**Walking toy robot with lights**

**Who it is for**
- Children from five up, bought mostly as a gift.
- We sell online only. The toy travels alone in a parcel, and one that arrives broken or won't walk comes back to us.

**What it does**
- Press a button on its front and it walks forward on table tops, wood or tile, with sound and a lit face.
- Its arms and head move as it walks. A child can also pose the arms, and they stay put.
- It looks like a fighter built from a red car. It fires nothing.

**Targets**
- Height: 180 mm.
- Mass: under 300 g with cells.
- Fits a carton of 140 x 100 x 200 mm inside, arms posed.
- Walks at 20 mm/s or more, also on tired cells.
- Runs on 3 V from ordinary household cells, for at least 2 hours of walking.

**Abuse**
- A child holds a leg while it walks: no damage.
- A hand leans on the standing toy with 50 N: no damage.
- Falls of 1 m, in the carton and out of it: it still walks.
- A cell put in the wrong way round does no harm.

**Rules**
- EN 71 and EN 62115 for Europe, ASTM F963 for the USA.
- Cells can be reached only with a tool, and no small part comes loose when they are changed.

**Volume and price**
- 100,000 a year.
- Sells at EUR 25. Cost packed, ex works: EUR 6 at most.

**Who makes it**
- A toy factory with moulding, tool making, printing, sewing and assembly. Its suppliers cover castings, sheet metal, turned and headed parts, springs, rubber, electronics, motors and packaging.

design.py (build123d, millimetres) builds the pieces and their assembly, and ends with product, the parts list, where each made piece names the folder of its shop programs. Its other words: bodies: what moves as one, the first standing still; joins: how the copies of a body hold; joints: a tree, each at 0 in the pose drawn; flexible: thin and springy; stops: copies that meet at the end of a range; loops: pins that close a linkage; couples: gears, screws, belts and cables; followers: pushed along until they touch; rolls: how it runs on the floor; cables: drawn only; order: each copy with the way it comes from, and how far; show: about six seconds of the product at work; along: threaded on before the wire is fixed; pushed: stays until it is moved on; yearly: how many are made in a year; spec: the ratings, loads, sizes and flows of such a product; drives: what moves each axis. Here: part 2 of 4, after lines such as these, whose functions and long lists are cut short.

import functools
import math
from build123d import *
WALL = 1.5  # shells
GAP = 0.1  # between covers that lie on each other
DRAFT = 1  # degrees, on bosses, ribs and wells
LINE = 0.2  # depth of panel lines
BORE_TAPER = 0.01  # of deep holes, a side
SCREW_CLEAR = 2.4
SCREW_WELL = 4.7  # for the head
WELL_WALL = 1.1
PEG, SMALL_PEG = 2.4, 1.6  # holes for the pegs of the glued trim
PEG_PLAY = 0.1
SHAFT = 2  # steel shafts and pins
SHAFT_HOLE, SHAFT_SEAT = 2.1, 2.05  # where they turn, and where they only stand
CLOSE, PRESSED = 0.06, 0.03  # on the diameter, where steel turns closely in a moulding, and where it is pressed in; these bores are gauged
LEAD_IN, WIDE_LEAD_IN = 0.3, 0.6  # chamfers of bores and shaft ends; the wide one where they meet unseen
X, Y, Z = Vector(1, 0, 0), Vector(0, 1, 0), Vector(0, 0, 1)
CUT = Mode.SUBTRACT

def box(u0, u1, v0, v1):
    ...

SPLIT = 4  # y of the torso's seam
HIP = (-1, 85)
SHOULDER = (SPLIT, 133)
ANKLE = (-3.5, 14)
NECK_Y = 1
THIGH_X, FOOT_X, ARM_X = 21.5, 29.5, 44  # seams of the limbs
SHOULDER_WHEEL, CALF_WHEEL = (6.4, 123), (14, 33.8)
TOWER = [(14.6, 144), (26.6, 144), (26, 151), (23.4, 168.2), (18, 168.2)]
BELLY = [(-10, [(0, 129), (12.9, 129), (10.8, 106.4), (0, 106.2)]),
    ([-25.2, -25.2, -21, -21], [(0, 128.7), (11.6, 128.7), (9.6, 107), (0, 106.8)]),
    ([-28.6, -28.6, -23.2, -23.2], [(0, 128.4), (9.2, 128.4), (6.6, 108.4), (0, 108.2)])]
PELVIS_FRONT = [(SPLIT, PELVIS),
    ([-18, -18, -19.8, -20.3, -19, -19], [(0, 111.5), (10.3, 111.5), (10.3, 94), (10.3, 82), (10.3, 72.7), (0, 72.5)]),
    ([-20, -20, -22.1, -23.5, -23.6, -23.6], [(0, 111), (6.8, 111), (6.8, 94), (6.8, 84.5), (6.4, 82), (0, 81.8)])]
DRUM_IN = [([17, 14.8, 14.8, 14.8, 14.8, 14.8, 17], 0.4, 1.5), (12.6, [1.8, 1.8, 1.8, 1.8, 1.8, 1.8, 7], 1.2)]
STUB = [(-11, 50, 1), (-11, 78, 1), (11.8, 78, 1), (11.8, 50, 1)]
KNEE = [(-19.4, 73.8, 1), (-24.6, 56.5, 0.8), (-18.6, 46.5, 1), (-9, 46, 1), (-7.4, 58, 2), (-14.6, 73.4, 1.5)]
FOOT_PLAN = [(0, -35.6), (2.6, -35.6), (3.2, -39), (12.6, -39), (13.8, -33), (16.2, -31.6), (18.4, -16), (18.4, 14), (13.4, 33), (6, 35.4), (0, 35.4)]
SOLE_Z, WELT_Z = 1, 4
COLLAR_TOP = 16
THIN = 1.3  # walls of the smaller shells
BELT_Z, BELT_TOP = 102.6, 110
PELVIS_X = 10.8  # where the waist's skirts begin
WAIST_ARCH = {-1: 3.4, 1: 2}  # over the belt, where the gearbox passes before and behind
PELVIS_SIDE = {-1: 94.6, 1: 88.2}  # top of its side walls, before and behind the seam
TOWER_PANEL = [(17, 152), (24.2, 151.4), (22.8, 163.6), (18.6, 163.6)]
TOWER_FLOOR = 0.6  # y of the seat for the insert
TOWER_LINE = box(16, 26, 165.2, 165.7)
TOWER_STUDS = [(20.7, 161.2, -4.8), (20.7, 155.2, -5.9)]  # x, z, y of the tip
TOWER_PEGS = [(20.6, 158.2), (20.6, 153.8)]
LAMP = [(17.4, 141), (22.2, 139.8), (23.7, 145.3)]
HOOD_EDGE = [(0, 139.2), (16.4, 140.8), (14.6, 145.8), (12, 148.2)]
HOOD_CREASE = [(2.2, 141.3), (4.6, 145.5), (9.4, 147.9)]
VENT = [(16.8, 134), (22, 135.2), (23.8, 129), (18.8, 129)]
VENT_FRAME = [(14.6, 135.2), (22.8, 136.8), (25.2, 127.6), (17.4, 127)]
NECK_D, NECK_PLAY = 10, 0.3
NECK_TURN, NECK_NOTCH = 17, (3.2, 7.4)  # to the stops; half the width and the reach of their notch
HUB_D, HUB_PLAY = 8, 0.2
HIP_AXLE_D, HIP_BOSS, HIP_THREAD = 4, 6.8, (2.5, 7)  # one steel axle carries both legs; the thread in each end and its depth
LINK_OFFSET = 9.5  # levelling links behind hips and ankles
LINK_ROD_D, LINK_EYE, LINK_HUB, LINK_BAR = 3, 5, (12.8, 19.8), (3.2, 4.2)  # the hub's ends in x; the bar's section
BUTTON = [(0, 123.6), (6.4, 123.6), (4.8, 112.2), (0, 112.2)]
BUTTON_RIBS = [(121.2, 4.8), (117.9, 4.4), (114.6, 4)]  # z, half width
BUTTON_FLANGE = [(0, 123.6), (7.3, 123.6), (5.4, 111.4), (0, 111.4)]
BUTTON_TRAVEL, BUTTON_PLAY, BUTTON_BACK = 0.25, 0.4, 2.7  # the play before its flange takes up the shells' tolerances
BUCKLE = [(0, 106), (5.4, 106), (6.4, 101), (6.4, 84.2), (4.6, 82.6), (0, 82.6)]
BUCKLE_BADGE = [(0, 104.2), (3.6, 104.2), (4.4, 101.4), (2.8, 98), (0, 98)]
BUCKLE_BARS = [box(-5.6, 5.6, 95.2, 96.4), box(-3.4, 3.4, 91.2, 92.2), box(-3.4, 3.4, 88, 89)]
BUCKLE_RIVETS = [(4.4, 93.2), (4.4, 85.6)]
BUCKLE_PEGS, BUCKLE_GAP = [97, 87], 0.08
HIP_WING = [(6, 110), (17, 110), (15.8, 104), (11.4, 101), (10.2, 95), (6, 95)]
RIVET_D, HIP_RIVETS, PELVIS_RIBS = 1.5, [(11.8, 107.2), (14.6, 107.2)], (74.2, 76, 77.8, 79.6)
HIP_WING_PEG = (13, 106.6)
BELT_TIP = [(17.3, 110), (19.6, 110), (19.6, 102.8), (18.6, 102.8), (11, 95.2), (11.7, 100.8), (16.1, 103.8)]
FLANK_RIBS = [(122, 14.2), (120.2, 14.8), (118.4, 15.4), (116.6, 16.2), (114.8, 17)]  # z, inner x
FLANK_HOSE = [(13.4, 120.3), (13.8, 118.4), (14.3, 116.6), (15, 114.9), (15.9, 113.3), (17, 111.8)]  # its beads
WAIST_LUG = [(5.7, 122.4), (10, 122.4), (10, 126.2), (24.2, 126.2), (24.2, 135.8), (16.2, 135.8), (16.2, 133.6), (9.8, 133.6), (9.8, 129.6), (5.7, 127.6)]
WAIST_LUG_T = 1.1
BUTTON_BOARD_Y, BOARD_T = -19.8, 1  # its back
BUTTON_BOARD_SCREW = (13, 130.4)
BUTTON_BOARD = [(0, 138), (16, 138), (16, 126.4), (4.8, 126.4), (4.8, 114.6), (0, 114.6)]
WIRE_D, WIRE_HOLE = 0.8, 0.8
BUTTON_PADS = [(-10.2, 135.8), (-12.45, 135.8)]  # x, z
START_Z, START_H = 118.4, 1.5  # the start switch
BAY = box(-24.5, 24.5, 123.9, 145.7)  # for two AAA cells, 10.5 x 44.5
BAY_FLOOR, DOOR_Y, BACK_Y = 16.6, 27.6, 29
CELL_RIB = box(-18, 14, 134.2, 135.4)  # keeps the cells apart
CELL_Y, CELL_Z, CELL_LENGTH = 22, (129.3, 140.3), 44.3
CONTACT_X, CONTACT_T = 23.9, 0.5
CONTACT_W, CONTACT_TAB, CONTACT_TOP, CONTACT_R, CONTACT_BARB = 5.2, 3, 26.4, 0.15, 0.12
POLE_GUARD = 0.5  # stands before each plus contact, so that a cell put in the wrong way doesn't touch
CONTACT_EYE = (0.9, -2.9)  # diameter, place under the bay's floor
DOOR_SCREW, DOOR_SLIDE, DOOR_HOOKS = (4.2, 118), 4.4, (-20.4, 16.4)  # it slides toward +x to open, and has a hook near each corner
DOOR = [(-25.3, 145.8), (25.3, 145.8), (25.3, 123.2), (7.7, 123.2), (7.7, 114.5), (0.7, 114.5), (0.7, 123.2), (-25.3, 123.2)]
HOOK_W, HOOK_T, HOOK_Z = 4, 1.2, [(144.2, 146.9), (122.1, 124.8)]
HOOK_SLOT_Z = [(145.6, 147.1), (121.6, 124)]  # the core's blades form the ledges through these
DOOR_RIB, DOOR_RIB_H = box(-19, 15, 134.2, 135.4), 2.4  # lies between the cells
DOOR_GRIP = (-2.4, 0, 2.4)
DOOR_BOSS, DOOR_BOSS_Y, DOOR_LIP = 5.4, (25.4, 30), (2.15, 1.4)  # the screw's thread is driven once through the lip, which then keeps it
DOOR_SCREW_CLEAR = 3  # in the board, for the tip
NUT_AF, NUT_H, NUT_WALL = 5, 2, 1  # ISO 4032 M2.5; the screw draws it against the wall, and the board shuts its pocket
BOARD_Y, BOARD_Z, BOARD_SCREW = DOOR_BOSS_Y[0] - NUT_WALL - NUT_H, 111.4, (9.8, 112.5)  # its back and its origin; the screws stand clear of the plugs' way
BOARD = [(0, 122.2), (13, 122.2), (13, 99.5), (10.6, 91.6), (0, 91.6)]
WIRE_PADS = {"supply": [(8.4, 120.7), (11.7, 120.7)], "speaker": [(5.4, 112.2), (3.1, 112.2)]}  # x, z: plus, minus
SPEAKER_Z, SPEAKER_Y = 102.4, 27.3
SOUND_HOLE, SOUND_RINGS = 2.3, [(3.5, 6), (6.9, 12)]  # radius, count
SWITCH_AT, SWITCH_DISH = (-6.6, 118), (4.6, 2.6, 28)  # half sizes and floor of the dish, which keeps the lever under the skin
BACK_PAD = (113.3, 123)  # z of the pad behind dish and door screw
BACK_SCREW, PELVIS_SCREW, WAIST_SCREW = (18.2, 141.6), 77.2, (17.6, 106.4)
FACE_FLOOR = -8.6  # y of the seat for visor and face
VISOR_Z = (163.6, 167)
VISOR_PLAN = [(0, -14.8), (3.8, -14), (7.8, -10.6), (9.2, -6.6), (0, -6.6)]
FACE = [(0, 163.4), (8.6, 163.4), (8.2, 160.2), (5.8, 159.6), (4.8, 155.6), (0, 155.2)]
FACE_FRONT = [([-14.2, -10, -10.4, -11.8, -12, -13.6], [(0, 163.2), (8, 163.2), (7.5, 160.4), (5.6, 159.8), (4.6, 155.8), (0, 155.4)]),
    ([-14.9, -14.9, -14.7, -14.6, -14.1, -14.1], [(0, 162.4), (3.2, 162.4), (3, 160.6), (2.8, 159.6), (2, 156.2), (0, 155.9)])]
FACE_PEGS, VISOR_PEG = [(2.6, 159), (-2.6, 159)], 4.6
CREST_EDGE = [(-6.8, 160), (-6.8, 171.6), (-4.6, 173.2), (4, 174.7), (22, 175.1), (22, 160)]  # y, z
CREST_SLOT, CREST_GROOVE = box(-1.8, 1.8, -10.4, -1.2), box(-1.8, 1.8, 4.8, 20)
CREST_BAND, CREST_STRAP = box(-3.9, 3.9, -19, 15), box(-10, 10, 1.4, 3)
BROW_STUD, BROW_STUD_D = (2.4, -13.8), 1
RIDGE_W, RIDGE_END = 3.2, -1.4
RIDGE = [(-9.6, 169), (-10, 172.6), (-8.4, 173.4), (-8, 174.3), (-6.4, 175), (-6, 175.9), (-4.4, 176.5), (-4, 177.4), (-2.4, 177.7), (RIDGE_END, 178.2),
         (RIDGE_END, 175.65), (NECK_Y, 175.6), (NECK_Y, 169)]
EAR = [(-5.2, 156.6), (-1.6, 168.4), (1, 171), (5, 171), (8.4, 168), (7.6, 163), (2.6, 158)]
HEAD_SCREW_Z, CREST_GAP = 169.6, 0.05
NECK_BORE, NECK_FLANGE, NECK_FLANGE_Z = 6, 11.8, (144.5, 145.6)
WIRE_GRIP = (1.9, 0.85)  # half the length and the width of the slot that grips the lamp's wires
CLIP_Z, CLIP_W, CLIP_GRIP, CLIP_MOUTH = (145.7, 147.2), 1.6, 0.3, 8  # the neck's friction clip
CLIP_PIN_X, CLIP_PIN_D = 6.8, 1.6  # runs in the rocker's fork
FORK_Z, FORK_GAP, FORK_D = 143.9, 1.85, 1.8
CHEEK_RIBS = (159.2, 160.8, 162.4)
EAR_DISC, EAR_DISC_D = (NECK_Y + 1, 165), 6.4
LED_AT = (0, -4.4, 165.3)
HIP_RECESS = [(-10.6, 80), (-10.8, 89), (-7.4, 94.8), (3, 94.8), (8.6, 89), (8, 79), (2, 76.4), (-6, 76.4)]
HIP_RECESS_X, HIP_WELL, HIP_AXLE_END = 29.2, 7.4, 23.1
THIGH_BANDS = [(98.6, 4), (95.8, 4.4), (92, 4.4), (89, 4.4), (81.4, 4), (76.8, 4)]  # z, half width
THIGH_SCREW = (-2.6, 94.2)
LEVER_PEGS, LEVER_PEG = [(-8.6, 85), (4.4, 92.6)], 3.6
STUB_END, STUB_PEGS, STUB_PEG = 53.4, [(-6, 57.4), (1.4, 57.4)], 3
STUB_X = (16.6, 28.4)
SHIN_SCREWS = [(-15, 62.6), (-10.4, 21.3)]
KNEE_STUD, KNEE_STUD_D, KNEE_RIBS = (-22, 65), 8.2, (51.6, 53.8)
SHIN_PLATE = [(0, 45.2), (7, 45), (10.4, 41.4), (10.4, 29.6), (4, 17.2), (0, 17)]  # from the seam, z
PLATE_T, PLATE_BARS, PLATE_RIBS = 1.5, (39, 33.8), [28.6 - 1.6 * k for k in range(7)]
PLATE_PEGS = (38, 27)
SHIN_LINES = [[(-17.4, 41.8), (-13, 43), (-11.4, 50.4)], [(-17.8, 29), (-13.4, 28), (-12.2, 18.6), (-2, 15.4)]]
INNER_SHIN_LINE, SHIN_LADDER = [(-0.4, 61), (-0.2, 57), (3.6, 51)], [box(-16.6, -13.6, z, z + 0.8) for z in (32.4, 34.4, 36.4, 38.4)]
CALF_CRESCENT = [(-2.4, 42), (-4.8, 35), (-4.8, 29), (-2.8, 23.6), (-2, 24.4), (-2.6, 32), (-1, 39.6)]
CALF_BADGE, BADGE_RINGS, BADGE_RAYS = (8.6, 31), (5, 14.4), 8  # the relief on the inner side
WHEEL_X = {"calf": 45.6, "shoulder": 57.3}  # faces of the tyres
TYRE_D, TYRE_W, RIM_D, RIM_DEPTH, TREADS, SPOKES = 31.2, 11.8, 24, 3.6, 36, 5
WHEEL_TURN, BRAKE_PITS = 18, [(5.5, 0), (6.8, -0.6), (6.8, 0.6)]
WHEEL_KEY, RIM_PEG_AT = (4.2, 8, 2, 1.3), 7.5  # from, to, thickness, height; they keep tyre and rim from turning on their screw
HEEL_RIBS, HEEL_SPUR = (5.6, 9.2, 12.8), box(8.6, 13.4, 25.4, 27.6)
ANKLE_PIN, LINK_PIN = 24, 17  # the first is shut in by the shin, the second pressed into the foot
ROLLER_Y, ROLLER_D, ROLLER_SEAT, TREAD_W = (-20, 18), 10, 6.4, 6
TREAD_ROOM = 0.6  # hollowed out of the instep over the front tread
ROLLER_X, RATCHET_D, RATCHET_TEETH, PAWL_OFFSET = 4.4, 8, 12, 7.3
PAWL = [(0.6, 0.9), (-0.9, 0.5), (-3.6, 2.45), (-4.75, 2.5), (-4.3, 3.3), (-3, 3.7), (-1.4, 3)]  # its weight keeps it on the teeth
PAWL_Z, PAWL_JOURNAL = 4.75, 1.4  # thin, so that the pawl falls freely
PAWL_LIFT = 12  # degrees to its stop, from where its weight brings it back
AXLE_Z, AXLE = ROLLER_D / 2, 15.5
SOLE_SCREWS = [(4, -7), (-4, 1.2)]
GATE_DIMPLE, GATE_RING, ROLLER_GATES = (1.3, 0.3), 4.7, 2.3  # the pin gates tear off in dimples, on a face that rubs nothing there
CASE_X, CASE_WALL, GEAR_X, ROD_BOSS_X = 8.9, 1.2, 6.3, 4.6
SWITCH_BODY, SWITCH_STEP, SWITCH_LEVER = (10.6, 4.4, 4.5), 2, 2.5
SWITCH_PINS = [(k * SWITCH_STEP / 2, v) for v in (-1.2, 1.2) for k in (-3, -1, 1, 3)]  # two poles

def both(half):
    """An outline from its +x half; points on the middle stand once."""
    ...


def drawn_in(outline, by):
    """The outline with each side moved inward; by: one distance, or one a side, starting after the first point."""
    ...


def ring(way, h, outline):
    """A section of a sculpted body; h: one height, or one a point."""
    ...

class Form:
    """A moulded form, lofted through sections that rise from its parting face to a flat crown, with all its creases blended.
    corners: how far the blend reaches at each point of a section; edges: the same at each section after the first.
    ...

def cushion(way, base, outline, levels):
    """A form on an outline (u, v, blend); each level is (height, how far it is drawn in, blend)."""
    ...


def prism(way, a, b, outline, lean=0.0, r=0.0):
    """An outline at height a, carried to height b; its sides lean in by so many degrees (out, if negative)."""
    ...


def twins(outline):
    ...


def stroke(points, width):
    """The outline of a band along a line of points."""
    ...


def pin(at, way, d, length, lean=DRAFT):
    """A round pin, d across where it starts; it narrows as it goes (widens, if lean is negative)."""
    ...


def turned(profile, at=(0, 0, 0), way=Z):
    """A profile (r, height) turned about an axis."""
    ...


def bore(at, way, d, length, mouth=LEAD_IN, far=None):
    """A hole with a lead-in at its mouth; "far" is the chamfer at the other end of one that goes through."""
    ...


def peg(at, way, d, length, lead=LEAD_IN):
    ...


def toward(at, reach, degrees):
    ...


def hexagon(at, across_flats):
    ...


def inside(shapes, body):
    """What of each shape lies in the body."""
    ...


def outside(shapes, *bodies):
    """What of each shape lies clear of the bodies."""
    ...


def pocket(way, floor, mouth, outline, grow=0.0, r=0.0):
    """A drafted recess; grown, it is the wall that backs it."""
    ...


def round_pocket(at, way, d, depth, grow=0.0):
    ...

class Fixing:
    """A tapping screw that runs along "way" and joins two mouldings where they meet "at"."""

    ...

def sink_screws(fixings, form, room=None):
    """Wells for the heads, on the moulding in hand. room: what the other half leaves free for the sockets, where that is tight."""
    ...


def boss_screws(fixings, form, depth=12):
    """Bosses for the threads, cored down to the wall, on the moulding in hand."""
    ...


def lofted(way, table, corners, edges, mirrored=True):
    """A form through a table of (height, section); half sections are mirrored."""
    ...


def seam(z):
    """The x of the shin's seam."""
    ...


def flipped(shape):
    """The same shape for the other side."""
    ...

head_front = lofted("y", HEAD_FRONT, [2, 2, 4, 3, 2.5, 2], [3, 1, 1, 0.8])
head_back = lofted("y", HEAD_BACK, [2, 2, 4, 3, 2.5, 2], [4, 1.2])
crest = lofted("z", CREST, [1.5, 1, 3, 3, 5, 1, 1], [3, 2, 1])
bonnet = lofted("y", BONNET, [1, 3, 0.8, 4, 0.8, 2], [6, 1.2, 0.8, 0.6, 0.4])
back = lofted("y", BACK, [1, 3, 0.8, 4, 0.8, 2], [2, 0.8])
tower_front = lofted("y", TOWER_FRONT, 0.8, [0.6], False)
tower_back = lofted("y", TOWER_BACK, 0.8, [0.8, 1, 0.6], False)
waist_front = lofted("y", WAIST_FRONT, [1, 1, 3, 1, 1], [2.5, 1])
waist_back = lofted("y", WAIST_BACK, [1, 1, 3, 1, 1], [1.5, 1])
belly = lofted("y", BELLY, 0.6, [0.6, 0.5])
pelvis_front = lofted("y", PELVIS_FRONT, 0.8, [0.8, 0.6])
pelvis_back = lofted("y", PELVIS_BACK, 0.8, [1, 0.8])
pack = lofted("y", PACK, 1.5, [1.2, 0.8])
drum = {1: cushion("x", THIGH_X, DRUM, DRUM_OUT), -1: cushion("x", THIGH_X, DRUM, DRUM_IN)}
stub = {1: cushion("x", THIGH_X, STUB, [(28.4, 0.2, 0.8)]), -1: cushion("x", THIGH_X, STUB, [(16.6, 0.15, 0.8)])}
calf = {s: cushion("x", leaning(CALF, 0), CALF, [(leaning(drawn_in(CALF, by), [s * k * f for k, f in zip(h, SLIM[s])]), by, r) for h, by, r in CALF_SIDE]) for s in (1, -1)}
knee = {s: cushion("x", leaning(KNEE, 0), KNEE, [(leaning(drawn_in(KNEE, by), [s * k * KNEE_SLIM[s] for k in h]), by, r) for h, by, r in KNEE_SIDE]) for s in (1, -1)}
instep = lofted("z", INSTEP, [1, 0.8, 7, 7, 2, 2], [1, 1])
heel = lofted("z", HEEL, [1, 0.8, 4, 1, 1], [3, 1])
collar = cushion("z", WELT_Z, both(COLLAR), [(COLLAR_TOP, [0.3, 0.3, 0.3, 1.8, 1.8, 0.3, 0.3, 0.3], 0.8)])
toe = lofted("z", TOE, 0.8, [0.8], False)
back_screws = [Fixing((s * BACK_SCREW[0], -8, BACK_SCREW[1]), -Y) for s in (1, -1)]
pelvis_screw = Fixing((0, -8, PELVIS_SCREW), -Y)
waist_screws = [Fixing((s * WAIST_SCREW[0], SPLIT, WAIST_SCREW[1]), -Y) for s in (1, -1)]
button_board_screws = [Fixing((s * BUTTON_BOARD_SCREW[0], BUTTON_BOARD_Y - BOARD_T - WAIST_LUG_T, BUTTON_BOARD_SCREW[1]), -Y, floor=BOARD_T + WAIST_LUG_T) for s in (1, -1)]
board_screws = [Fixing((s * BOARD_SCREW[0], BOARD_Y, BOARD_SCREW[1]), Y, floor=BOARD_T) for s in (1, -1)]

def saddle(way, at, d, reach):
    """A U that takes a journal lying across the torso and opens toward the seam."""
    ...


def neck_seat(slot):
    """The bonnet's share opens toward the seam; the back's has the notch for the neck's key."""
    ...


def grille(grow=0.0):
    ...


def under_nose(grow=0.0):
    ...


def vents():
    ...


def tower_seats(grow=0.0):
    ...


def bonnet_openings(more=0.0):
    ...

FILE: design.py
def make_bonnet():
    with BuildPart() as part:
        add([bonnet(), tower_front(), flipped(tower_front())])
        add(inside([prism("y", -20, -40, o) for o in twins(VENT_FRAME)], bonnet(-0.4)))
        add(outside([prism("y", -30, -12, o) for o in twins(LAMP)], bonnet(0.4)), mode=CUT)
        add(outside([prism("y", -38, -6, stroke(o, 0.45)) for o in (both(HOOD_EDGE[::-1]), *twins(HOOD_CREASE))], bonnet(LINE)), mode=CUT)
        add(outside([bonnet(WALL, 1)], *grille(WALL), under_nose(1.2)), mode=CUT)
        boss_screws(back_screws, bonnet)
        boss_screws(button_board_screws, bonnet, 6.5)
        add([*grille(), under_nose()], mode=CUT)
        add([prism("y", TOWER_FLOOR + 1.6, SPLIT + 1, drawn_in(o, THIN), -DRAFT) for o in twins(TOWER)], mode=CUT)
        add(tower_seats(), mode=CUT)
        line = outside([prism("y", -4, TOWER_FLOOR + 0.4, TOWER_LINE)], tower_front().translate(Y * LINE))
        add([*line, *map(flipped, line)], mode=CUT)
        add([pin((s * x, -2, z), Y, SMALL_PEG, 6, 0) for s in (1, -1) for x, z in TOWER_PEGS], mode=CUT)
        add([*vents(), *bonnet_openings()], mode=CUT)
    return part.part


def make_left_collar_insert():
    with BuildPart() as part:
        add(lofted("y", [(TOWER_FLOOR, drawn_in(TOWER_PANEL, GAP)), ([-2.9, -3, -0.6, -0.6], drawn_in(TOWER_PANEL, 0.2))], 0.3, [0.2], False)())
        for x, z, tip in TOWER_STUDS:
            add(turned([(0, 0), (1.95, 0), (1.9, 2.6), (1.1, 2.8), (0.9, 4.6), (0.4, 5), (0, 5)], (x, tip + 5, z), -Y))
        add([pin((x, TOWER_FLOOR, z), Y, SMALL_PEG - PEG_PLAY, 2, 0) for x, z in TOWER_PEGS])
    return part.part


def make_right_collar_insert():
    return mirror(make_left_collar_insert(), Plane.YZ)


def skirt(form, way, more=0.0):
    """The room that the waist takes out of the red covers."""
    notch = both([(30, 131), (30, PELVIS_SIDE[way]), (8.6, PELVIS_SIDE[way]), (8.6, BELT_Z - GAP)])
    return inside([form(-GAP - more, 1)], prism("y", way * 26, SPLIT - way * 2, notch, -0.6))


def waist_trim(way):
    """What is cut from a waist shell: its top, and its bottom but for the two tips."""
    tip = [(PELVIS_X + 0.1, 94.8), (18.6, BELT_Z)] if way < 0 else [(CASE_X + 0.4, 88.8), (15.4, 89), (15.6, BELT_Z)]
    low = both([(0, BELT_Z + WAIST_ARCH[way]), (tip[0][0], BELT_Z + WAIST_ARCH[way]), *tip, (26, BELT_Z), (26, 76), (0, 76)])
    return [prism("y", way * 27, SPLIT - way * 2, o, -0.6) for o in (low, box(-26, 26, 125.8 if way < 0 else 119.4, 135))]


def ledges(way):
    """The floor of the waist, outside the drive levers."""
    return [prism("y", way * 19, SPLIT, o, 0.6) for o in twins(box(13, 21, BELT_Z + 0.1, BELT_Z + 1.9))]


def board_notch():
    return prism("y", -27, -15, box(-5.4, 5.4, 112.6, 130), -DRAFT)


def vent_pads(depth):
    """The grey faces that fill the bonnet's vents."""
    return inside([prism("y", BUTTON_BOARD_Y - BOARD_T - (-1 if depth else 0.5), -34, drawn_in(o, 0.1 + depth), DRAFT) for o in twins(VENT)], bonnet(0.5 + depth))


def hip_wing_pegs(d):
    return [pin((s * HIP_WING_PEG[0], -15, HIP_WING_PEG[1]), -Y, d, 9, 0) for s in (1, -1)]


def make_torso_front():
    with BuildPart() as part:
        add(waist_front())
        add(inside([prism("y", SPLIT + 1, -27, o, 0.6) for o in twins(box(17, 24, 98, BELT_TOP + 0.2))], waist_front(-0.7)))
        add(inside([prism("y", -27, -9, o) for o in twins(BELT_TIP)], waist_front(-1.4)))
        add(inside([prism("y", -27, -12, o) for z, x in FLANK_RIBS for o in twins(box(x + 0.6, 19.8, z - 0.5, z + 0.5))], waist_front(-0.45)))
        add(inside([pin((s * x, -27, z), Y, 2.2, 15, 0) for x, z in FLANK_HOSE for s in (1, -1)], waist_front(-0.8)))
        add(waist_front(THIN, 1), mode=CUT)
        add([*waist_trim(-1), board_notch()], mode=CUT)
        add(inside(ledges(-1), waist_front(0.6)))
        add([prism("y", BUTTON_BOARD_Y - BOARD_T, BUTTON_BOARD_Y - BOARD_T - WAIST_LUG_T, o) for o in twins(WAIST_LUG)])
        add(vent_pads(0))
        add([*vent_pads(1.1), *[f.hole() for f in button_board_screws]], mode=CUT)
        add(inside([pin((s * HIP_WING_PEG[0], -15, HIP_WING_PEG[1]), -Y, PEG + 2, 8, -DRAFT) for s in (1, -1)], waist_front(0.6)))
        add(hip_wing_pegs(PEG), mode=CUT)
        boss_screws(waist_screws, waist_front, 17)
    return part.part


def make_torso_back():
    with BuildPart() as part:
        add(waist_back())
        add(inside([prism("y", SPLIT - 1, 20, o, 0.6) for o in twins(box(17, 24, 98, BELT_TOP + 0.2))], waist_back(-0.7)))
        add(waist_back(THIN, 1), mode=CUT)
        add(waist_trim(1), mode=CUT)
        add(inside(ledges(1), waist_back(0.6)))
        sink_screws(waist_screws, waist_back, prism("y", 0, 8, box(-18.4, 18.4, BELT_Z + 2.2, 112)))
    return part.part


def belly_openings(more=0.0):
    return [*skirt(waist_front, -1, more), prism("y", -32, -8, box(-15, 15, 124.1, 133), -DRAFT), *saddle(-1, HIP, HIP_BOSS + 0.3, 13)]


def pelvis_face(z):
    """The y of the pelvis's flat front."""
    (y0, *_, y1), rows = PELVIS_FRONT[-1]
    return y0 + (y1 - y0) * (rows[0][1] - z) / (rows[0][1] - rows[-1][1])


def make_belly_cover():
    with BuildPart() as part:
        add([pelvis_front(), belly()])
        add(inside([prism("y", -27, -12, o) for o in twins(HIP_WING)], waist_front(-1.4)))
        add(inside([pin((s * x, -27, z), Y, RIVET_D, 12, 0) for x, z in HIP_RIVETS for s in (1, -1)], waist_front(-1.8)))
        add(inside([prism("y", -27, -17, box(-4.6, 4.6, z, z + 0.9), r=0.4) for z in PELVIS_RIBS], pelvis_front(-0.35)))
        add([pelvis_front(THIN, 1), belly(THIN, 1)], mode=CUT)
        add(belly_openings(), mode=CUT)
        add(prism("y", -18, -32, drawn_in(both([(0, 126), (6.75, 126), *BUTTON[2:]]), -0.2)), mode=CUT)
        add([pin((0, -28, z), Y, PEG, 10, 0) for z in BUCKLE_PEGS], mode=CUT)
        add(inside(hip_wing_pegs(PEG - PEG_PLAY), waist_front(-0.6)))
        boss_screws([pelvis_screw], pelvis_front)
    return part.part


def buckle_form(depth=0.0):
    return Form([ring("y", [pelvis_face(z) - out for _, z in o], o) for o, out in ((both(BUCKLE), BUCKLE_GAP), (drawn_in(both(BUCKLE), 0.35), 1.3))], 0.5, [0.4])(depth)


def make_buckle_plate():
    with BuildPart() as part:
        add(buckle_form())
        rivets = [pin((s * x, -28, z), Y, RIVET_D, 8, 0) for s in (1, -1) for x, z in BUCKLE_RIVETS]
        add(inside([prism("y", -28, -19, o) for o in (both(BUCKLE_BADGE), *BUCKLE_BARS)] + rivets, buckle_form().translate(-Y * 0.45)))
        add([pin((0, pelvis_face(z) - 0.6, z), Y, PEG - PEG_PLAY, 2.6, 0) for z in BUCKLE_PEGS])
    return part.part


def belly_face(z):
    (y0, *_, y1), rows = BELLY[-1]
    return y0 + (y1 - y0) * (rows[0][1] - z) / (rows[0][1] - rows[-1][1])


def button_slab(outline, a, b, lean=0.0):
    """A slab that slants with the belly, from a to b behind its face."""
    return Solid.make_loft([Wire.make_polygon(ring("y", [belly_face(z) + k for _, z in o], o)) for o, k in ((outline, a), (drawn_in(outline, lean), b))], ruled=True)


def make_button():
    with BuildPart() as part:
        add(button_slab(both(BUTTON), THIN + BUTTON_PLAY + 0.1, -0.5, 0.06))
        add(button_slab(both(BUTTON_FLANGE), THIN + BUTTON_PLAY, BUTTON_BACK))
        add([button_slab(box(-w, w, z - 0.35, z + 0.35), -0.2, -0.95, 0.1) for z, w in BUTTON_RIBS])
        add(pin((0, BUTTON_BOARD_Y - BOARD_T - START_H, START_Z), -Y, 3, 2, 0))  # bears on the start switch
    return part.part


def bay(grow=0.0):
    return pocket("y", BAY_FLOOR, 32, BAY, grow)


def door_seat(grow=0.0):
    widened = [(x + DOOR_SLIDE * (x > DOOR_SCREW[0]), z) for x, z in DOOR]
    return pocket("y", DOOR_Y, 32, drawn_in(widened, -0.2), grow)


def hook_slots():
    return [prism("y", DOOR_Y + 0.15, BAY_FLOOR - 1.6, box(x - HOOK_W / 2 - 0.3, x + HOOK_W / 2 + 0.3 + DOOR_SLIDE, *span), -0.6) for x in DOOR_HOOKS for span in HOOK_SLOT_Z]


def hook_entries():
    """Where the hooks drop in, with the door slid aside."""
    return [prism("y", DOOR_Y - 0.2, 32, box(x + DOOR_SLIDE - HOOK_W / 2 - 0.2, x + DOOR_SLIDE + HOOK_W / 2 + 0.2, low - 0.12, high + 0.12), -DRAFT) for x in DOOR_HOOKS for low, high in HOOK_Z]


def back_openings(more=0.0):
    return [*inside(skirt(waist_back, 1, more), prism("y", 0, 32, box(-28, 28, 80, 121))), *saddle(1, SHOULDER, HUB_D + HUB_PLAY, 30), *neck_seat(False),
            *saddle(1, (HIP[0] + LINK_OFFSET, HIP[1]), LINK_ROD_D + 0.3, 13)]


def contact_slots():
    return [prism("y", 14, 17, box(x, x + CONTACT_T, z - CONTACT_TAB / 2, z + CONTACT_TAB / 2)) for x in (CONTACT_X, -CONTACT_X - CONTACT_T) for z in CELL_Z]


def pole_guards():
    low, high, side = BAY[0][1], BAY[2][1], CONTACT_W / 2 + 0.2
    return [prism("y", BAY_FLOOR - 0.5, CONTACT_TOP, box(s * (CONTACT_X - POLE_GUARD - 0.05), s * (BAY[1][0] + 0.6), *span), 0.5)
            for s, span in ((1, (low - 0.6, CELL_Z[0] - side)), (-1, (CELL_Z[1] + side, high + 0.6)))]


def door_boss_room(grow=0.0):
    (x, z), r = DOOR_SCREW, DOOR_BOSS / 2 + 0.2
    return pocket("y", DOOR_BOSS_Y[0], DOOR_Y + 0.5, box(x - r, x + r + DOOR_SLIDE, z - r, z + r), grow, 2.4)


def switch_dish(grow=0.0):
    (x, z), (u, v, floor) = SWITCH_AT, SWITCH_DISH
    return pocket("y", floor, 32, box(x - u, x + u, z - v, z + v), grow, 1.5)


def back_pads():
    """Behind the switch's dish, round the door's boss, and round the door's nut."""
    x, (low, high) = DOOR_SCREW[0], BACK_PAD
    pads = [prism("y", 30, BOARD_Y + SWITCH_BODY[2] + GAP, box(-14.4, x - 3, low + 0.8, high), DRAFT), prism("y", 30, DOOR_BOSS_Y[0] - NUT_WALL, box(x - 4.4, 14.4, low, high + 0.1), DRAFT)]
    return [*inside(pads, pack(0.6).fuse(back(0.6))), prism("y", DOOR_BOSS_Y[0] - 0.5, BOARD_Y, box(x - 3.9, x + 3.8, DOOR_SCREW[1] - 3.7, high + 0.2), DRAFT)]


def make_back_shell():
    with BuildPart() as part:
        add([back(), tower_back(), flipped(tower_back()), pack(), pelvis_back()])
        add([back(WALL, 1), tower_back(THIN, 1), flipped(tower_back(THIN, 1)), pack(WALL, 1), pelvis_back(THIN, 1)], mode=CUT)
        add(back_openings(), mode=CUT)
        add(inside([pocket("y", BAY_FLOOR - 1.2, 32, box(-28, 28, BAY[0][1] - 1.2, 150))], back(0.6)))
        add([solid for skin in (pack, back) for solid in inside([door_seat(1.2)], skin(0.6))])
        add([*back_pads(), *[f.boss(SPEAKER_Y + 1.2 - BOARD_Y) for f in board_screws]])
        add(turned([(8.4, 1.2), (11.3, 1.2), (11.2, -1.6), (10.2, -1.6), (10.15, 0), (8.45, 0)], (0, SPEAKER_Y, SPEAKER_Z), Y))
        add([bay(), door_seat(), door_boss_room(), switch_dish(), *hook_slots(), *hook_entries(), *contact_slots()], mode=CUT)
        add([prism("y", BAY_FLOOR - 0.5, BAY_FLOOR + 3.4, CELL_RIB, 2), *pole_guards()])
        add(prism("y", 26, 30, box(SWITCH_AT[0] - 3.5, SWITCH_AT[0] + 3.5, SWITCH_AT[1] - 1.25, SWITCH_AT[1] + 1.25)), mode=CUT)
        add([prism("y", BOARD_Y + NUT_H, BOARD_Y - 1, hexagon(DOOR_SCREW, NUT_AF + 0.1), -DRAFT), pin((DOOR_SCREW[0], BOARD_Y, DOOR_SCREW[1]), Y, 2.7, 4, 0)], mode=CUT)
        add([f.pilot(6.1) for f in board_screws], mode=CUT)
        holes = [(0, 0)] + [(r * math.cos(k * math.tau / n), r * math.sin(k * math.tau / n)) for r, n in SOUND_RINGS for k in range(n)]
        add([pin((u, SPEAKER_Y - 0.3, SPEAKER_Z + v), Y, SOUND_HOLE, 4, 0) for u, v in holes], mode=CUT)
        add([pin(f.at, Y, SCREW_WELL + 2 * WELL_WALL, BAY_FLOOR - 0.6 - f.at.Y, -0.6) for f in back_screws] + [f.socket() for f in back_screws])
        add([cut for f in back_screws for cut in (f.well(depth=BAY_FLOOR - f.head.Y + 0.2), f.hole())], mode=CUT)
        add(inside([pelvis_screw.tube(), prism("y", SPLIT, 20, box(-2.6, 2.6, 72, PELVIS_SCREW), -DRAFT)], pelvis_back(0.7, 13)))
        add([pelvis_screw.well(), pelvis_screw.hole()], mode=CUT)
    return part.part


def door_bore():
    """Takes the screw's thread, so that the door can slide with the screw in it."""
    return pin((DOOR_SCREW[0], DOOR_BOSS_Y[1] - DOOR_LIP[1], DOOR_SCREW[1]), -Y, 2.75, 5, -DRAFT)

def make_battery_door():
    (x, z), (low, high) = DOOR_SCREW, DOOR_BOSS_Y
    with BuildPart() as part:
        add(prism("y", DOOR_Y, BACK_Y, DOOR, DRAFT, 0.8))
        add([prism("y", DOOR_Y, DOOR_Y - HOOK_T, box(u - HOOK_W / 2, u + HOOK_W / 2, *span)) for u in DOOR_HOOKS for span in HOOK_Z])
        add(prism("y", DOOR_Y, DOOR_Y - DOOR_RIB_H, DOOR_RIB, DRAFT))
        add([prism("y", BACK_Y, BACK_Y + 0.4, box(u - 0.5, u + 0.5, 128, 141), 10) for u in DOOR_GRIP])
        add([pin((x, DOOR_Y, z), -Y, DOOR_BOSS, DOOR_Y - low), pin((x, BACK_Y, z), Y, DOOR_BOSS + 0.6, high - BACK_Y, 10)])
        add([door_bore(), bore((x, high, z), -Y, DOOR_LIP[0], 3, 0.2)], mode=CUT)
    return part.part


def contact_outline(bridge):
    """In the strip: along the bay's end, and up from its floor."""
    half, tab, top = CONTACT_W / 2, CONTACT_TAB / 2, CONTACT_TOP - BAY_FLOOR
    barbed = [(tab - 0.3, 0), (tab - 0.3, -0.5), (tab + CONTACT_BARB, -0.5), (tab + CONTACT_BARB, -0.9), (tab - 0.1, -4.4)]  # the barbs bite into the ends of the slot
    seats = [-(CELL_Z[1] - CELL_Z[0]) / 2, (CELL_Z[1] - CELL_Z[0]) / 2] if bridge else [0]
    foot = [(u - w, v) for u in seats for w, v in both(barbed)]
    return [(seats[0] - half, 0), *foot, (seats[-1] + half, 0), (seats[-1] + half, top), (seats[0] - half, top)], seats


def contact(bridge):
    outline, seats = contact_outline(bridge)
    with BuildPart() as part:
        with BuildSketch() as blank:
            Polygon(*outline, align=None)
            fillet(blank.vertices(), CONTACT_R)
            with Locations(*[(u, CONTACT_EYE[1]) for u in seats]):
                Circle(CONTACT_EYE[0] / 2, mode=CUT)  # solder eye
        extrude(amount=CONTACT_T)
    return part.part


def make_cell_contact():
    return contact(False)


def make_bridge_contact():
    return contact(True)


def board(outline, level, screw, holes):
    """With its origin at the height "level"; holes: (x, z, diameter)."""
    with BuildPart() as part:
        with BuildSketch() as blank:
            Polygon(*[(x, z - level) for x, z in both(outline) if x][::-1], align=None)
            fillet(blank.vertices(), 1)
            for x, z, d in both([(*screw, SCREW_CLEAR)]) + holes:
                with Locations((x, z - level)):
                    Circle(d / 2, mode=CUT)
        extrude(amount=BOARD_T)
    return part.part


switch_pads = [(SWITCH_AT[0] + u, SWITCH_AT[1] + v) for u, v in SWITCH_PINS]


def make_board():
    return board(BOARD, BOARD_Z, BOARD_SCREW, [*[(*at, WIRE_HOLE) for at in (*WIRE_PADS["supply"], *WIRE_PADS["speaker"], *switch_pads)], (*DOOR_SCREW, DOOR_SCREW_CLEAR)])


def make_button_board():
    return board(BUTTON_BOARD, BUTTON_BOARD_SCREW[1], BUTTON_BOARD_SCREW, [(*at, WIRE_HOLE) for at in BUTTON_PADS])


# ---------------------------------------------------------------- head

head_screws = [Fixing((0, NECK_Y, HEAD_SCREW_Z), -Y)]


def head_side(way):
    """All that lies before (-1) or behind (1) the head's seam."""
    return prism("y", NECK_Y, NECK_Y + way * 20, box(-15, 15, 138, 182))


def neck(way):
    low, high = NECK_FLANGE_Z
    spool = turned([(0, low - 0.1), (NECK_FLANGE / 2, low), (NECK_FLANGE / 2, high), (NECK_D / 2, high + 0.05), (NECK_D / 2, 150.4), (0, 150.4)], (0, NECK_Y, 0))
    turn = math.radians(NECK_TURN)
    flank = [((NECK_NOTCH[0] - v * math.sin(turn)) / math.cos(turn), NECK_Y + v) for v in (3.6, NECK_NOTCH[1] - 0.6)]
    key = prism("z", CLIP_Z[1] + 0.2, 150.4, both(flank))  # stops the head before the wires are wrung
    return inside([spool], head_side(way)) + [key] * (way > 0)


def neck_bore():
    low, r, (half, wide) = NECK_FLANGE_Z[0], NECK_BORE / 2, WIRE_GRIP
    return [turned([(0, low - 1), (r + 1.8, low - 1), (r, low + 2), (r, 149.4), (0, 149.4)], (0, NECK_Y, 0)), prism("z", 149, 153, box(-half, half, NECK_Y - wide / 2, NECK_Y + wide / 2))]


def make_neck_clip():
    """Grips the neck with about 4 mN m, and slips when a child twists the head."""
    r, (low, high) = NECK_D / 2 - CLIP_GRIP, CLIP_Z
    with BuildPart() as part:
        with BuildSketch(Plane.XY.offset(low)):
            Circle(r + CLIP_W)
            with Locations((CLIP_PIN_X - 1, 0)):
                SlotCenterToCenter(2, CLIP_PIN_D + 0.6)
            Circle(r, mode=CUT)
            half = CLIP_MOUTH / 2
            Polygon((0, half), (-3, half), (-8, half + 2), (-8, -half - 2), (-3, -half), (0, -half), align=None, mode=CUT)
        extrude(amount=high - low)
        add(pin((CLIP_PIN_X, 0, low), -Z, CLIP_PIN_D, low - FORK_Z + 1.8, 0))
    return part.part


def face_seat(grow=0.0):
    low, high = VISOR_Z
    return [pocket("y", FACE_FLOOR, -18, both([(0, low), (11, low), (11, FACE[2][1]), *FACE[3:]]), grow + GAP), pocket("y", VISOR_PLAN[-1][1], -18, box(-11, 11, low - 0.1, high + 0.1), grow)]


def ears(form):
    return inside([prism("x", s * 6, s * 12, EAR, r=1) for s in (1, -1)], form(-0.25)) + inside([pin((s * 6, *EAR_DISC), X * s, EAR_DISC_D, 6, 0) for s in (1, -1)], form(-0.65))


def make_head_front():
    with BuildPart() as part:
        add(head_front())
        add(ears(head_front))
        add(inside([prism("x", s * 6, s * 12, box(-3.4, NECK_Y + 1, z, z + 0.8)) for s in (1, -1) for z in CHEEK_RIBS], head_front(-0.5)))
        add(prism("x", -RIDGE_W / 2, RIDGE_W / 2, RIDGE))
        add(outside([head_front(THIN, 1)], *face_seat(1.2)), mode=CUT)
        boss_screws(head_screws, head_front)
        add(face_seat(), mode=CUT)
        add(outside(neck(-1), head_front(THIN, 1)))
        add([*neck_bore(), pin((0, -12, LED_AT[2]), Y, 3.1, 10, 0)], mode=CUT)  # for an LED of 3 mm
        add([pin((x, -12, z), Y, SMALL_PEG, 9, 0) for x, z in (*FACE_PEGS, (VISOR_PEG, LED_AT[2]), (-VISOR_PEG, LED_AT[2]))], mode=CUT)
    return part.part


def make_head_back():
    with BuildPart() as part:
        add(head_back())
        add(ears(head_back))
        add(head_back(THIN, 1), mode=CUT)
        add(outside(neck(1), head_back(THIN, 1)))
        add(neck_bore(), mode=CUT)
        add(inside([prism("y", NECK_Y, 16, box(-2.6, 2.6, HEAD_SCREW_Z, 176), -DRAFT)], head_back(0.7)))
        sink_screws(head_screws, head_back)
    return part.part


def under_crest(more=0.0):
    return [head_front(-CREST_GAP - more), head_back(-CREST_GAP - more), prism("x", -13, 13, CREST_EDGE)]


def crest_room():
    return [prism("z", 174, 175.75, box(-1.75, 1.75, RIDGE_END - 1, NECK_Y)), prism("z", 174, 177.3, box(-3.6, 3.6, 0, 11), 5)]


def make_crest():
    with BuildPart() as part:
        add(crest())
        add(inside([prism("z", 166, 181, CREST_BAND, DRAFT)], crest(-0.5)))
        add(inside([prism("z", 174, 181, CREST_STRAP, DRAFT)], crest(-0.25)))
        add(inside([pin((s * BROW_STUD[0], BROW_STUD[1], 168), Z, BROW_STUD_D, 5, 0) for s in (1, -1)], crest(-0.75)))
        add(outside([prism("z", 172, 181, CREST_GROOVE)], crest(0.3)), mode=CUT)
        add(under_crest(), mode=CUT)
        add([prism("z", 168, 181, CREST_SLOT, -DRAFT), *crest_room()], mode=CUT)
    return part.part


def lamp_room():
    return prism("y", -6, -11.4, box(-3.2, 3.2, VISOR_Z[0] - 1, VISOR_Z[1] + 1), 6)


def make_visor():
    low, high = VISOR_Z
    with BuildPart() as part:
        add(Solid.make_loft([Wire.make_polygon(ring("z", [z + s * (y - VISOR_PLAN[-1][1]) * 0.012 for _, y in both(VISOR_PLAN)], both(VISOR_PLAN))) for z, s in ((low, -1), (high, 1))], ruled=True))
        add(lamp_room(), mode=CUT)
        add([pin((s * VISOR_PEG, VISOR_PLAN[-1][1], LED_AT[2]), Y, SMALL_PEG - PEG_PLAY, 2, 0) for s in (1, -1)])
    return part.part


face = lofted("y", [(FACE_FLOOR, FACE), *FACE_FRONT], 0.3, [0.3, 0.3])


def face_room():
    return prism("y", FACE_FLOOR + 1, -11.6, both([(0, 162), (4.6, 162), (4, 160.2), (1.2, 160.2), (1.2, 156.8), (0, 156.8)]), 2)


def make_face_plate():
    with BuildPart() as part:
        add(face())
        add(face_room(), mode=CUT)
        add([pin((x, FACE_FLOOR, z), Y, SMALL_PEG - PEG_PLAY, 2, 0) for x, z in FACE_PEGS])
    return part.part


# ---------------------------------------------------------------- legs

thigh_screw = Fixing((THIGH_X, *THIGH_SCREW), X)
shin_screws = [Fixing((seam(z), y, z), X) for y, z in SHIN_SCREWS]
calf_screw = Fixing((WHEEL_X["calf"] - TYRE_W, *CALF_WHEEL), X, floor=WALL)  # from inside, into the rim's boss
sole_screws = [Fixing((x, y, WELT_Z + 0.9), Z) for x, y in SOLE_SCREWS]
link_top, link_foot = (HIP[0] + LINK_OFFSET, HIP[1]), (ANKLE[0] + LINK_OFFSET, ANKLE[1])


def stub_trim(side):
    return prism("x", THIGH_X + side * 9, THIGH_X - side, box(-13, 13, 45, STUB_END), -DRAFT)


def hip_recess(grow=0.0):
    return pocket("x", HIP_RECESS_X, 33, HIP_RECESS, grow, 1)


def hip_well(grow=0.0):
    return round_pocket((HIP_AXLE_END - 0.1, *HIP), X, HIP_WELL, 10, grow)


def thigh_bore():
    """Close on the axle at its mouth; the outer half bears the axle's end."""
    r, length = (HIP_AXLE_D + CLOSE) / 2, THIGH_X - DRUM_IN[-1][0]
    return turned([(0, -0.2), (r + WIDE_LEAD_IN + 0.2, -0.2), (r, WIDE_LEAD_IN), (r + length * BORE_TAPER, length + 0.2), (0, length + 0.2)], (DRUM_IN[-1][0], *HIP), X)


def link_window():
    """Holds the link's hub within reach of the rod's lead-in, and lets the leg swing."""
    (y, z), r = link_top, LINK_EYE / 2 + 0.25
    return prism("x", 11, 16.4, box(y - r, y + r, z - r - 0.9, z + r + 0.9), -DRAFT, r - 0.1)


def thigh_half(side):
    """The shell of either half of a thigh, on the moulding in hand."""
    add([drum[side](), stub[side]()])
    add(inside([prism("y", -20, -4, box(THIGH_X - w, THIGH_X + w, z - 0.7, z + 0.7), r=0.6) for z, w in THIGH_BANDS], drum[side](-0.45)))
    add(outside([drum[side](THIN, 1), stub[side](THIN, 1)], *[hip_recess(THIN)] * (side > 0) or [stub_trim(side)]), mode=CUT)
    add(stub_trim(side), mode=CUT)
    add([pin((STUB_X[side > 0] - side * 0.5, *at), X * side, STUB_PEG, 2.2) for at in STUB_PEGS])


@functools.cache
def make_left_thigh_outer():
    with BuildPart() as part:
        thigh_half(1)
        add(inside([pin((THIGH_X, *HIP), X, HIP_WELL + 2.2, 12, -DRAFT)], drum[1](0.7)))
        boss_screws([thigh_screw], drum[1], 6.4)
        add([hip_recess(), hip_well(), bore((THIGH_X, *HIP), X, HIP_AXLE_D + CLOSE, 3)], mode=CUT)
    return part.part


@functools.cache
def make_left_thigh_inner():
    with BuildPart() as part:
        thigh_half(-1)
        add(pin((DRUM_IN[-1][0] + 0.7, *HIP), X, HIP_AXLE_D + 3.6, THIGH_X - DRUM_IN[-1][0] - 0.7))
        add([peg((DRUM_IN[-1][0] + 0.5, *at), -X, LEVER_PEG - PEG_PLAY, 2.1) for at in LEVER_PEGS])
        sink_screws([thigh_screw], drum[-1])
        add([thigh_bore(), link_window()], mode=CUT)
    return part.part


def make_right_thigh_outer():
    return mirror(make_left_thigh_outer(), Plane.YZ)


def make_right_thigh_inner():
    return mirror(make_left_thigh_inner(), Plane.YZ)


def wheel_seat(grow=0.0):
    return round_pocket((WHEEL_X["calf"] - TYRE_W, *CALF_WHEEL), X, TYRE_D + 0.6, 16, grow)


def key_slot(x, at):
    """In the seat of a wheel, for the tyre's key."""
    near, far, thick, high = WHEEL_KEY
    return prism("x", x + 0.2, x - high - 1, box(at[0] - thick / 2 - 0.05, at[0] + thick / 2 + 0.05, at[1] - far - 0.2, at[1] - near + 0.2))


def seat_backing():
    """The wall of the wheel's seat; below and behind, it runs into the calf's own."""
    y, z = CALF_WHEEL
    return [wheel_seat(WALL), prism("x", WHEEL_X["calf"] - TYRE_W - WALL, 50, [(y, z), (y - 3.4, z - 26), (y + 26, z - 26), (y + 26, z)], -DRAFT)]


knee_face = Plane((seam(KNEE_STUD[1]), *KNEE_STUD), x_dir=X, z_dir=(0, KNEE[1][1] - KNEE[0][1], KNEE[0][0] - KNEE[1][0]))


def plate_pegs(d, length):
    return [pin((seam(z), -22, z), Y, d, length, 0) for z in PLATE_PEGS]


def shin_openings(side):
    """For thigh, ankle, knee stud and shin plate."""
    top = prism("x", STUB_X[side > 0] + side * 0.15, seam(62) - side * 2, box(STUB[0][0] - 0.15, STUB[-1][0] + 0.15, 59, 70), -DRAFT)
    mouth = Solid.make_loft([Wire.make_polygon(ring("x", seam(12) + side * h, box(a, b, 5 + h / 20, 17.4 - h / 20))) for h, a, b in ((-2, -15.1, 12), (7.2, -14, 11.8), (10.2, -6, 9))], ruled=True)
    return [top, mouth, pin(knee_face.origin + knee_face.z_dir, -knee_face.z_dir, 3.1, 4, 0), *plate_pegs(PEG, 4)]


def shin_half(side):
    """The shell of either half of a shin, on the moulding in hand."""
    add([calf[side](), knee[side]()])
    add(inside([prism("y", -28, -18, box(seam(z) - 3.6, seam(z) + 3.6, z, z + 1)) for z in KNEE_RIBS], knee[side](-0.3)))
    far = 30 + side * 20
    add(outside([prism("x", seam(35) + side * 6, far, stroke(o, 0.6)) for o in SHIN_LINES + [INNER_SHIN_LINE] * (side < 0)], calf[side](LINE)), mode=CUT)
    if side < 0:
        add(inside([turned([(r, 0), (r + 1.2, 0), (r + 1.2, 12), (r, 12)], (22, *CALF_BADGE), -X) for r in BADGE_RINGS], calf[side](-0.35)))
        spokes = [[(CALF_BADGE[0] + r * math.cos(a + t), CALF_BADGE[1] + r * math.sin(a + t)) for r, t in ((7, -0.1), (12.6, 0.2), (7, 0.3))] for a in (k * math.tau / BADGE_RAYS for k in range(BADGE_RAYS))]
        add(inside([prism("x", 22, 10, o) for o in spokes + SHIN_LADDER], calf[side](-0.35)))
        add(inside([prism("x", 22, 10, CALF_CRESCENT)], calf[side](-0.6)))
    add(outside([calf[side](WALL, 1), knee[side](WALL, 1)], *(seat_backing() if side > 0 else [wheel_seat()])), mode=CUT)
    add(shin_openings(side), mode=CUT)
    sockets = [pin((STUB_X[side > 0] + side * 0.1, *at), X * side, STUB_PEG + 2.2, 12, -DRAFT) for at in STUB_PEGS]
    add(inside([*sockets, pin((FOOT_X + side * 9.2, *ANKLE), X * side, SHAFT + 2.6, 8, -DRAFT)], calf[side](0.7)))
    bores = [pin((STUB_X[side > 0], *at), X * side, STUB_PEG + 0.05, 12, 0.6) for at in STUB_PEGS]
    add([*inside(bores, calf[side](1.1)), bore((FOOT_X + side * 9.2, *ANKLE), X * side, SHAFT_HOLE, ANKLE_PIN / 2 - 9)], mode=CUT)


@functools.cache
def make_left_shin_outer():
    with BuildPart() as part:
        shin_half(1)
        add([wheel_seat(), calf_screw.hole(), key_slot(calf_screw.at.X, CALF_WHEEL)], mode=CUT)
        boss_screws(shin_screws[:1], knee[1])
        boss_screws(shin_screws[1:], calf[1])
    return part.part


@functools.cache
def make_left_shin_inner():
    with BuildPart() as part:
        shin_half(-1)
        add([pin(shin_screws[0].at, -X, SCREW_WELL + 2 * WELL_WALL, shin_screws[0].at.X - 13.6, -0.7), shin_screws[0].socket()])
        add([shin_screws[0].well(), shin_screws[0].hole()], mode=CUT)
        sink_screws(shin_screws[1:], calf[-1])
    return part.part


def make_right_shin_outer():
    return mirror(make_left_shin_outer(), Plane.YZ)


def make_right_shin_inner():
    return mirror(make_left_shin_inner(), Plane.YZ)


def shin_skin(out):
    return calf[1](-out).fuse(calf[-1](-out))


def on_shin(outline, grow=0.0, lean=0.0, r=0.0):
    return prism("y", -11, -27, drawn_in([(seam(z) + h, z) for h, z in outline], -grow), lean, r)


@functools.cache
def make_left_shin_plate():
    with BuildPart() as part:
        add(inside([on_shin(both(SHIN_PLATE[1:-1]), 0.1, DRAFT, 1)], shin_skin(PLATE_T)))
        add(inside([on_shin(box(-6.6, 6.6, z, z + 1.7), r=0.8) for z in PLATE_BARS], shin_skin(PLATE_T + 0.7)))
        add(inside([on_shin(box(-3.4 + k * 0.15, 3.4 - k * 0.15, z, z + 0.9)) for k, z in enumerate(PLATE_RIBS)] + [on_shin(box(-2.2, 2.2, 42.6, 44.4))], shin_skin(PLATE_T + 0.45)))
        add(shin_skin(0.04), mode=CUT)
        add(plate_pegs(PEG - PEG_PLAY, 3.8))
    return part.part


def make_right_shin_plate():
    return mirror(make_left_shin_plate(), Plane.YZ)


def make_knee_stud():
    r = KNEE_STUD_D / 2
    with BuildPart() as part:
        with BuildSketch(Plane.XZ):
            Polygon((0, -2.7), (2.6, -2.6), (2.6, -1.7), (1.5, -1.65), (1.5, 0.02), (r, 0.08), (r, 0.7), (r - 0.7, 0.9), (r - 1.2, 1.6), (0, 1.7), align=None)
        revolve(axis=Axis.Z)
        with Locations((0, 0, 1.7)):
            Box(0.9, 2 * r, 0.8, mode=CUT)
    return part.part


def tyre_room(wall):
    """The ring that is cored out of the tyre's back; its face is at height 0."""
    r, well = TYRE_D / 2, SCREW_WELL / 2
    return turned([(r - wall, -TYRE_W - 1), (r - wall - 0.12, -RIM_DEPTH - wall), (well + 0.2 + wall * 0.85, -RIM_DEPTH - wall), (well + wall * 0.85, -TYRE_W - 1)])


def make_tyre():
    r, seat, well = TYRE_D / 2, RIM_D / 2, SCREW_WELL / 2
    with BuildPart() as part:
        with BuildSketch(Plane.XZ):
            Polygon((well, -TYRE_W), (r, -TYRE_W), (r - 0.15, -1.6), (r - 0.6, -0.5), (r - 1.7, 0), (seat + 0.02, 0), (seat - 0.02, -RIM_DEPTH),
                    (well + 0.2, -RIM_DEPTH), align=None)
        revolve(axis=Axis.Z)
        add(tyre_room(1.4), mode=CUT)
        near, far, thick, high = WHEEL_KEY
        key = [prism("z", -RIM_DEPTH - 1, -TYRE_W, box(well + 0.7, far + 0.3, -thick / 2 - 0.08, thick / 2 + 0.08), 0.6), prism("z", -TYRE_W, -TYRE_W - high, box(near, far, -thick / 2, thick / 2), 5)]
        add([s.rotate(Axis.Z, -90 - WHEEL_TURN) for s in key])
        add(pin((RIM_PEG_AT, 0, -RIM_DEPTH + 0.2), -Z, PEG, 2, 0), mode=CUT)
        section = prism("y", -1, 1, [(r - 0.45, -6.4), (r + 1, -6.4), (r + 1, 1), (r - 2.8, 1), (r - 2.8, -0.35), (r - 1.8, -0.4), (r - 0.65, -1.7)])
        groove = inside([section], prism("z", -7, 2, box(seat, r + 2, -0.33, 0.33), -DRAFT))[0]
        add([groove.rotate(Axis.Z, k * 360 / TREADS) for k in range(TREADS)], mode=CUT)
    return part.part


def make_rim():
    """Its boss passes through the tyre and takes the wheel's screw; its peg keys it to the tyre."""
    r, boss = RIM_D / 2 - 0.12, SCREW_WELL / 2 - 0.1
    with BuildPart() as part:
        with BuildSketch(Plane.XZ):
            Polygon((0, -TYRE_W), (boss, -TYRE_W), (boss + 0.2, -RIM_DEPTH), (r - 0.3, -RIM_DEPTH), (r, -RIM_DEPTH + 0.3), (r, -0.7), (r - 0.3, 0.3), (r - 2.1, 0.3), (r - 2.3, -2.4),
                    (4.4, -2.4), (4.1, -0.3), (0, -0.3), align=None)
        revolve(axis=Axis.Z)
        spoke = prism("z", -2.5, -0.2, [(3.4, -1.5), (r - 1.8, -3.3), (r - 1.8, 3.3), (3.4, 1.5)], 8)
        brake = prism("z", -2.5, -1.7, [(4, -0.8), (7.6, -1.8), (7.6, 1.8), (4, 0.8)], 5)
        add([s.rotate(Axis.Z, (k + turn) * 360 / SPOKES) for k in range(SPOKES) for s, turn in ((spoke, 0), (brake, 0.5))])
        add([pin((*at, -1.6), -Z, 0.8, 0.5, 0).rotate(Axis.Z, (k + 0.5) * 360 / SPOKES) for k in range(SPOKES) for at in BRAKE_PITS], mode=CUT)
        add(peg((RIM_PEG_AT, 0, -RIM_DEPTH), -Z, PEG - PEG_PLAY, 1.6))
        with BuildSketch(Plane.XY.offset(-0.3)):
            RegularPolygon(2.4, SPOKES, rotation=180 / SPOKES)
        extrude(amount=0.8, taper=5)
        with Locations((0, 0, -0.3)), PolarLocations(3.2, SPOKES):
            Cylinder(0.65, 1.2)
        with Locations((0, 0, 0.3)), PolarLocations(r - 1.2, 2 * SPOKES, 90 / SPOKES):
            Cylinder(0.5, 1.4, mode=CUT)
        add(Fixing((0, 0, -TYRE_W), Z).pilot(TYRE_W - 2), mode=CUT)
    return part.part


def foot_bodies(depth, past=0.0):
    return [instep(depth, past), heel(depth, past), collar(depth, past), toe(depth, past), flipped(toe(depth, past))]


def ankle_cores():
    """The holes across the collar, which a side core forms."""
    return [pin((-12, *at), X, d, 50, 0) for at, d in ((ANKLE, SHAFT_HOLE), (link_foot, SHAFT - PRESSED))]


def link_slot():
    return prism("z", ANKLE[1] - 2.7, 18, box(-1.15, 1.15, link_foot[0] - 2.8, link_foot[0] + 6), -DRAFT)


def axle_notch(y, z, d):
    return [pin((-7, y, z), X, d, 14, 0), prism("x", -7, 7, box(y - d / 2, y + d / 2, 3, z))]


def pawl_stop(y):
    """Hangs from the roof over the pawl of the roller at y."""
    top = PAWL_Z + max(Vector(*p).rotate(Axis.Z, -PAWL_LIFT).Y for p in PAWL)
    return prism("z", top, COLLAR_TOP, box(TREAD_W - ROLLER_X + 0.6, ROLLER_X + 0.8, y + PAWL_OFFSET - 2.9, y + PAWL_OFFSET - 1.5), -DRAFT)


def make_foot():
    with BuildPart() as part:
        add(foot_bodies(0))
        add(prism("z", WELT_Z, 7.2, box(-4.4, 4.4, -34, -28), 12, 0.6))  # between the toes
        add([prism("z", WELT_Z, 6.6, o, 12) for y in HEEL_RIBS for o in twins(box(14, 17.8, y - 1, y + 1))])
        add([prism("z", WELT_Z, 9, o, 8) for o in twins(HEEL_SPUR)])
        add(foot_bodies(THIN, 1), mode=CUT)
        for y, form in zip(ROLLER_Y, (instep, heel)):  # bearers of the axle and the pawl
            bearers = [prism("z", WELT_Z, COLLAR_TOP, o, -0.6) for o in twins(box(ROLLER_X + 0.3, ROLLER_X + 1.6, y - 2.4, y + PAWL_OFFSET + 2.4))]
            add(inside([*bearers, pawl_stop(y)], form(0.6).fuse(collar(0.6))))
            add(inside([prism("z", WELT_Z, 13, o, -DRAFT) for o in twins(box(AXLE / 2 + 0.3, AXLE / 2 + 1.4, y - 2, y + 2))], form(0.6)))
            add([*axle_notch(y, AXLE_Z, SHAFT_HOLE), *axle_notch(y + PAWL_OFFSET, PAWL_Z, PAWL_JOURNAL + 0.2)], mode=CUT)
        add(pin((-ROLLER_X - GAP, ROLLER_Y[0], AXLE_Z), X, ROLLER_D + 2 * TREAD_ROOM, TREAD_W + 2 * GAP, 0), mode=CUT)
        cheeks = prism("z", ANKLE[1] - 2.5, 18, box(-2.5, 2.5, link_foot[0] - 2.4, link_foot[0] + 6), -DRAFT)  # bear the link pin beside the link
        add(inside([cheeks, *[f.boss() for f in sole_screws]], collar(0.6)))
        add([f.pilot(COLLAR_TOP - 1.3 - f.at.Z) for f in sole_screws], mode=CUT)
        add([link_slot(), *ankle_cores()], mode=CUT)
    return part.part


sole = cushion("z", WELT_Z, [(*p, 0.7) for p in both(FOOT_PLAN)], [(SOLE_Z, 0.15, 0.3)])


def sole_room(grow=0.0):
    return prism("z", WELT_Z - THIN + grow, 0, drawn_in(both([(0, -35.4), (13.4, -35.4), *FOOT_PLAN[4:]]), 1.6 - grow), -2)


def make_sole():
    with BuildPart() as part:
        add(sole())
        add([prism("z", WELT_Z, SOLE_Z, o, 3) for y in HEEL_RIBS for o in twins(box(17.6, 18.9, y - 0.9, y + 0.9))])
        add(sole_room(), mode=CUT)
        add([pin(f.at, -Z, SCREW_WELL + 2 * WELL_WALL, 1.2, -2) for f in sole_screws])
        add([cut for f in sole_screws for cut in (f.well(depth=3), f.hole())], mode=CUT)
        add([prism("z", 0, 5, box(-ROLLER_X - 0.3, ROLLER_X + 0.3, y - 5.4, y + PAWL_OFFSET + 2)) for y in ROLLER_Y], mode=CUT)
    return part.part


def gate_dimples(radius, face, way=1):
    d, deep = GATE_DIMPLE
    return [pin((*toward((0, 0), radius, 120 * k), face - way * deep), Z * way, d, deep + 0.1, -10) for k in range(3)]
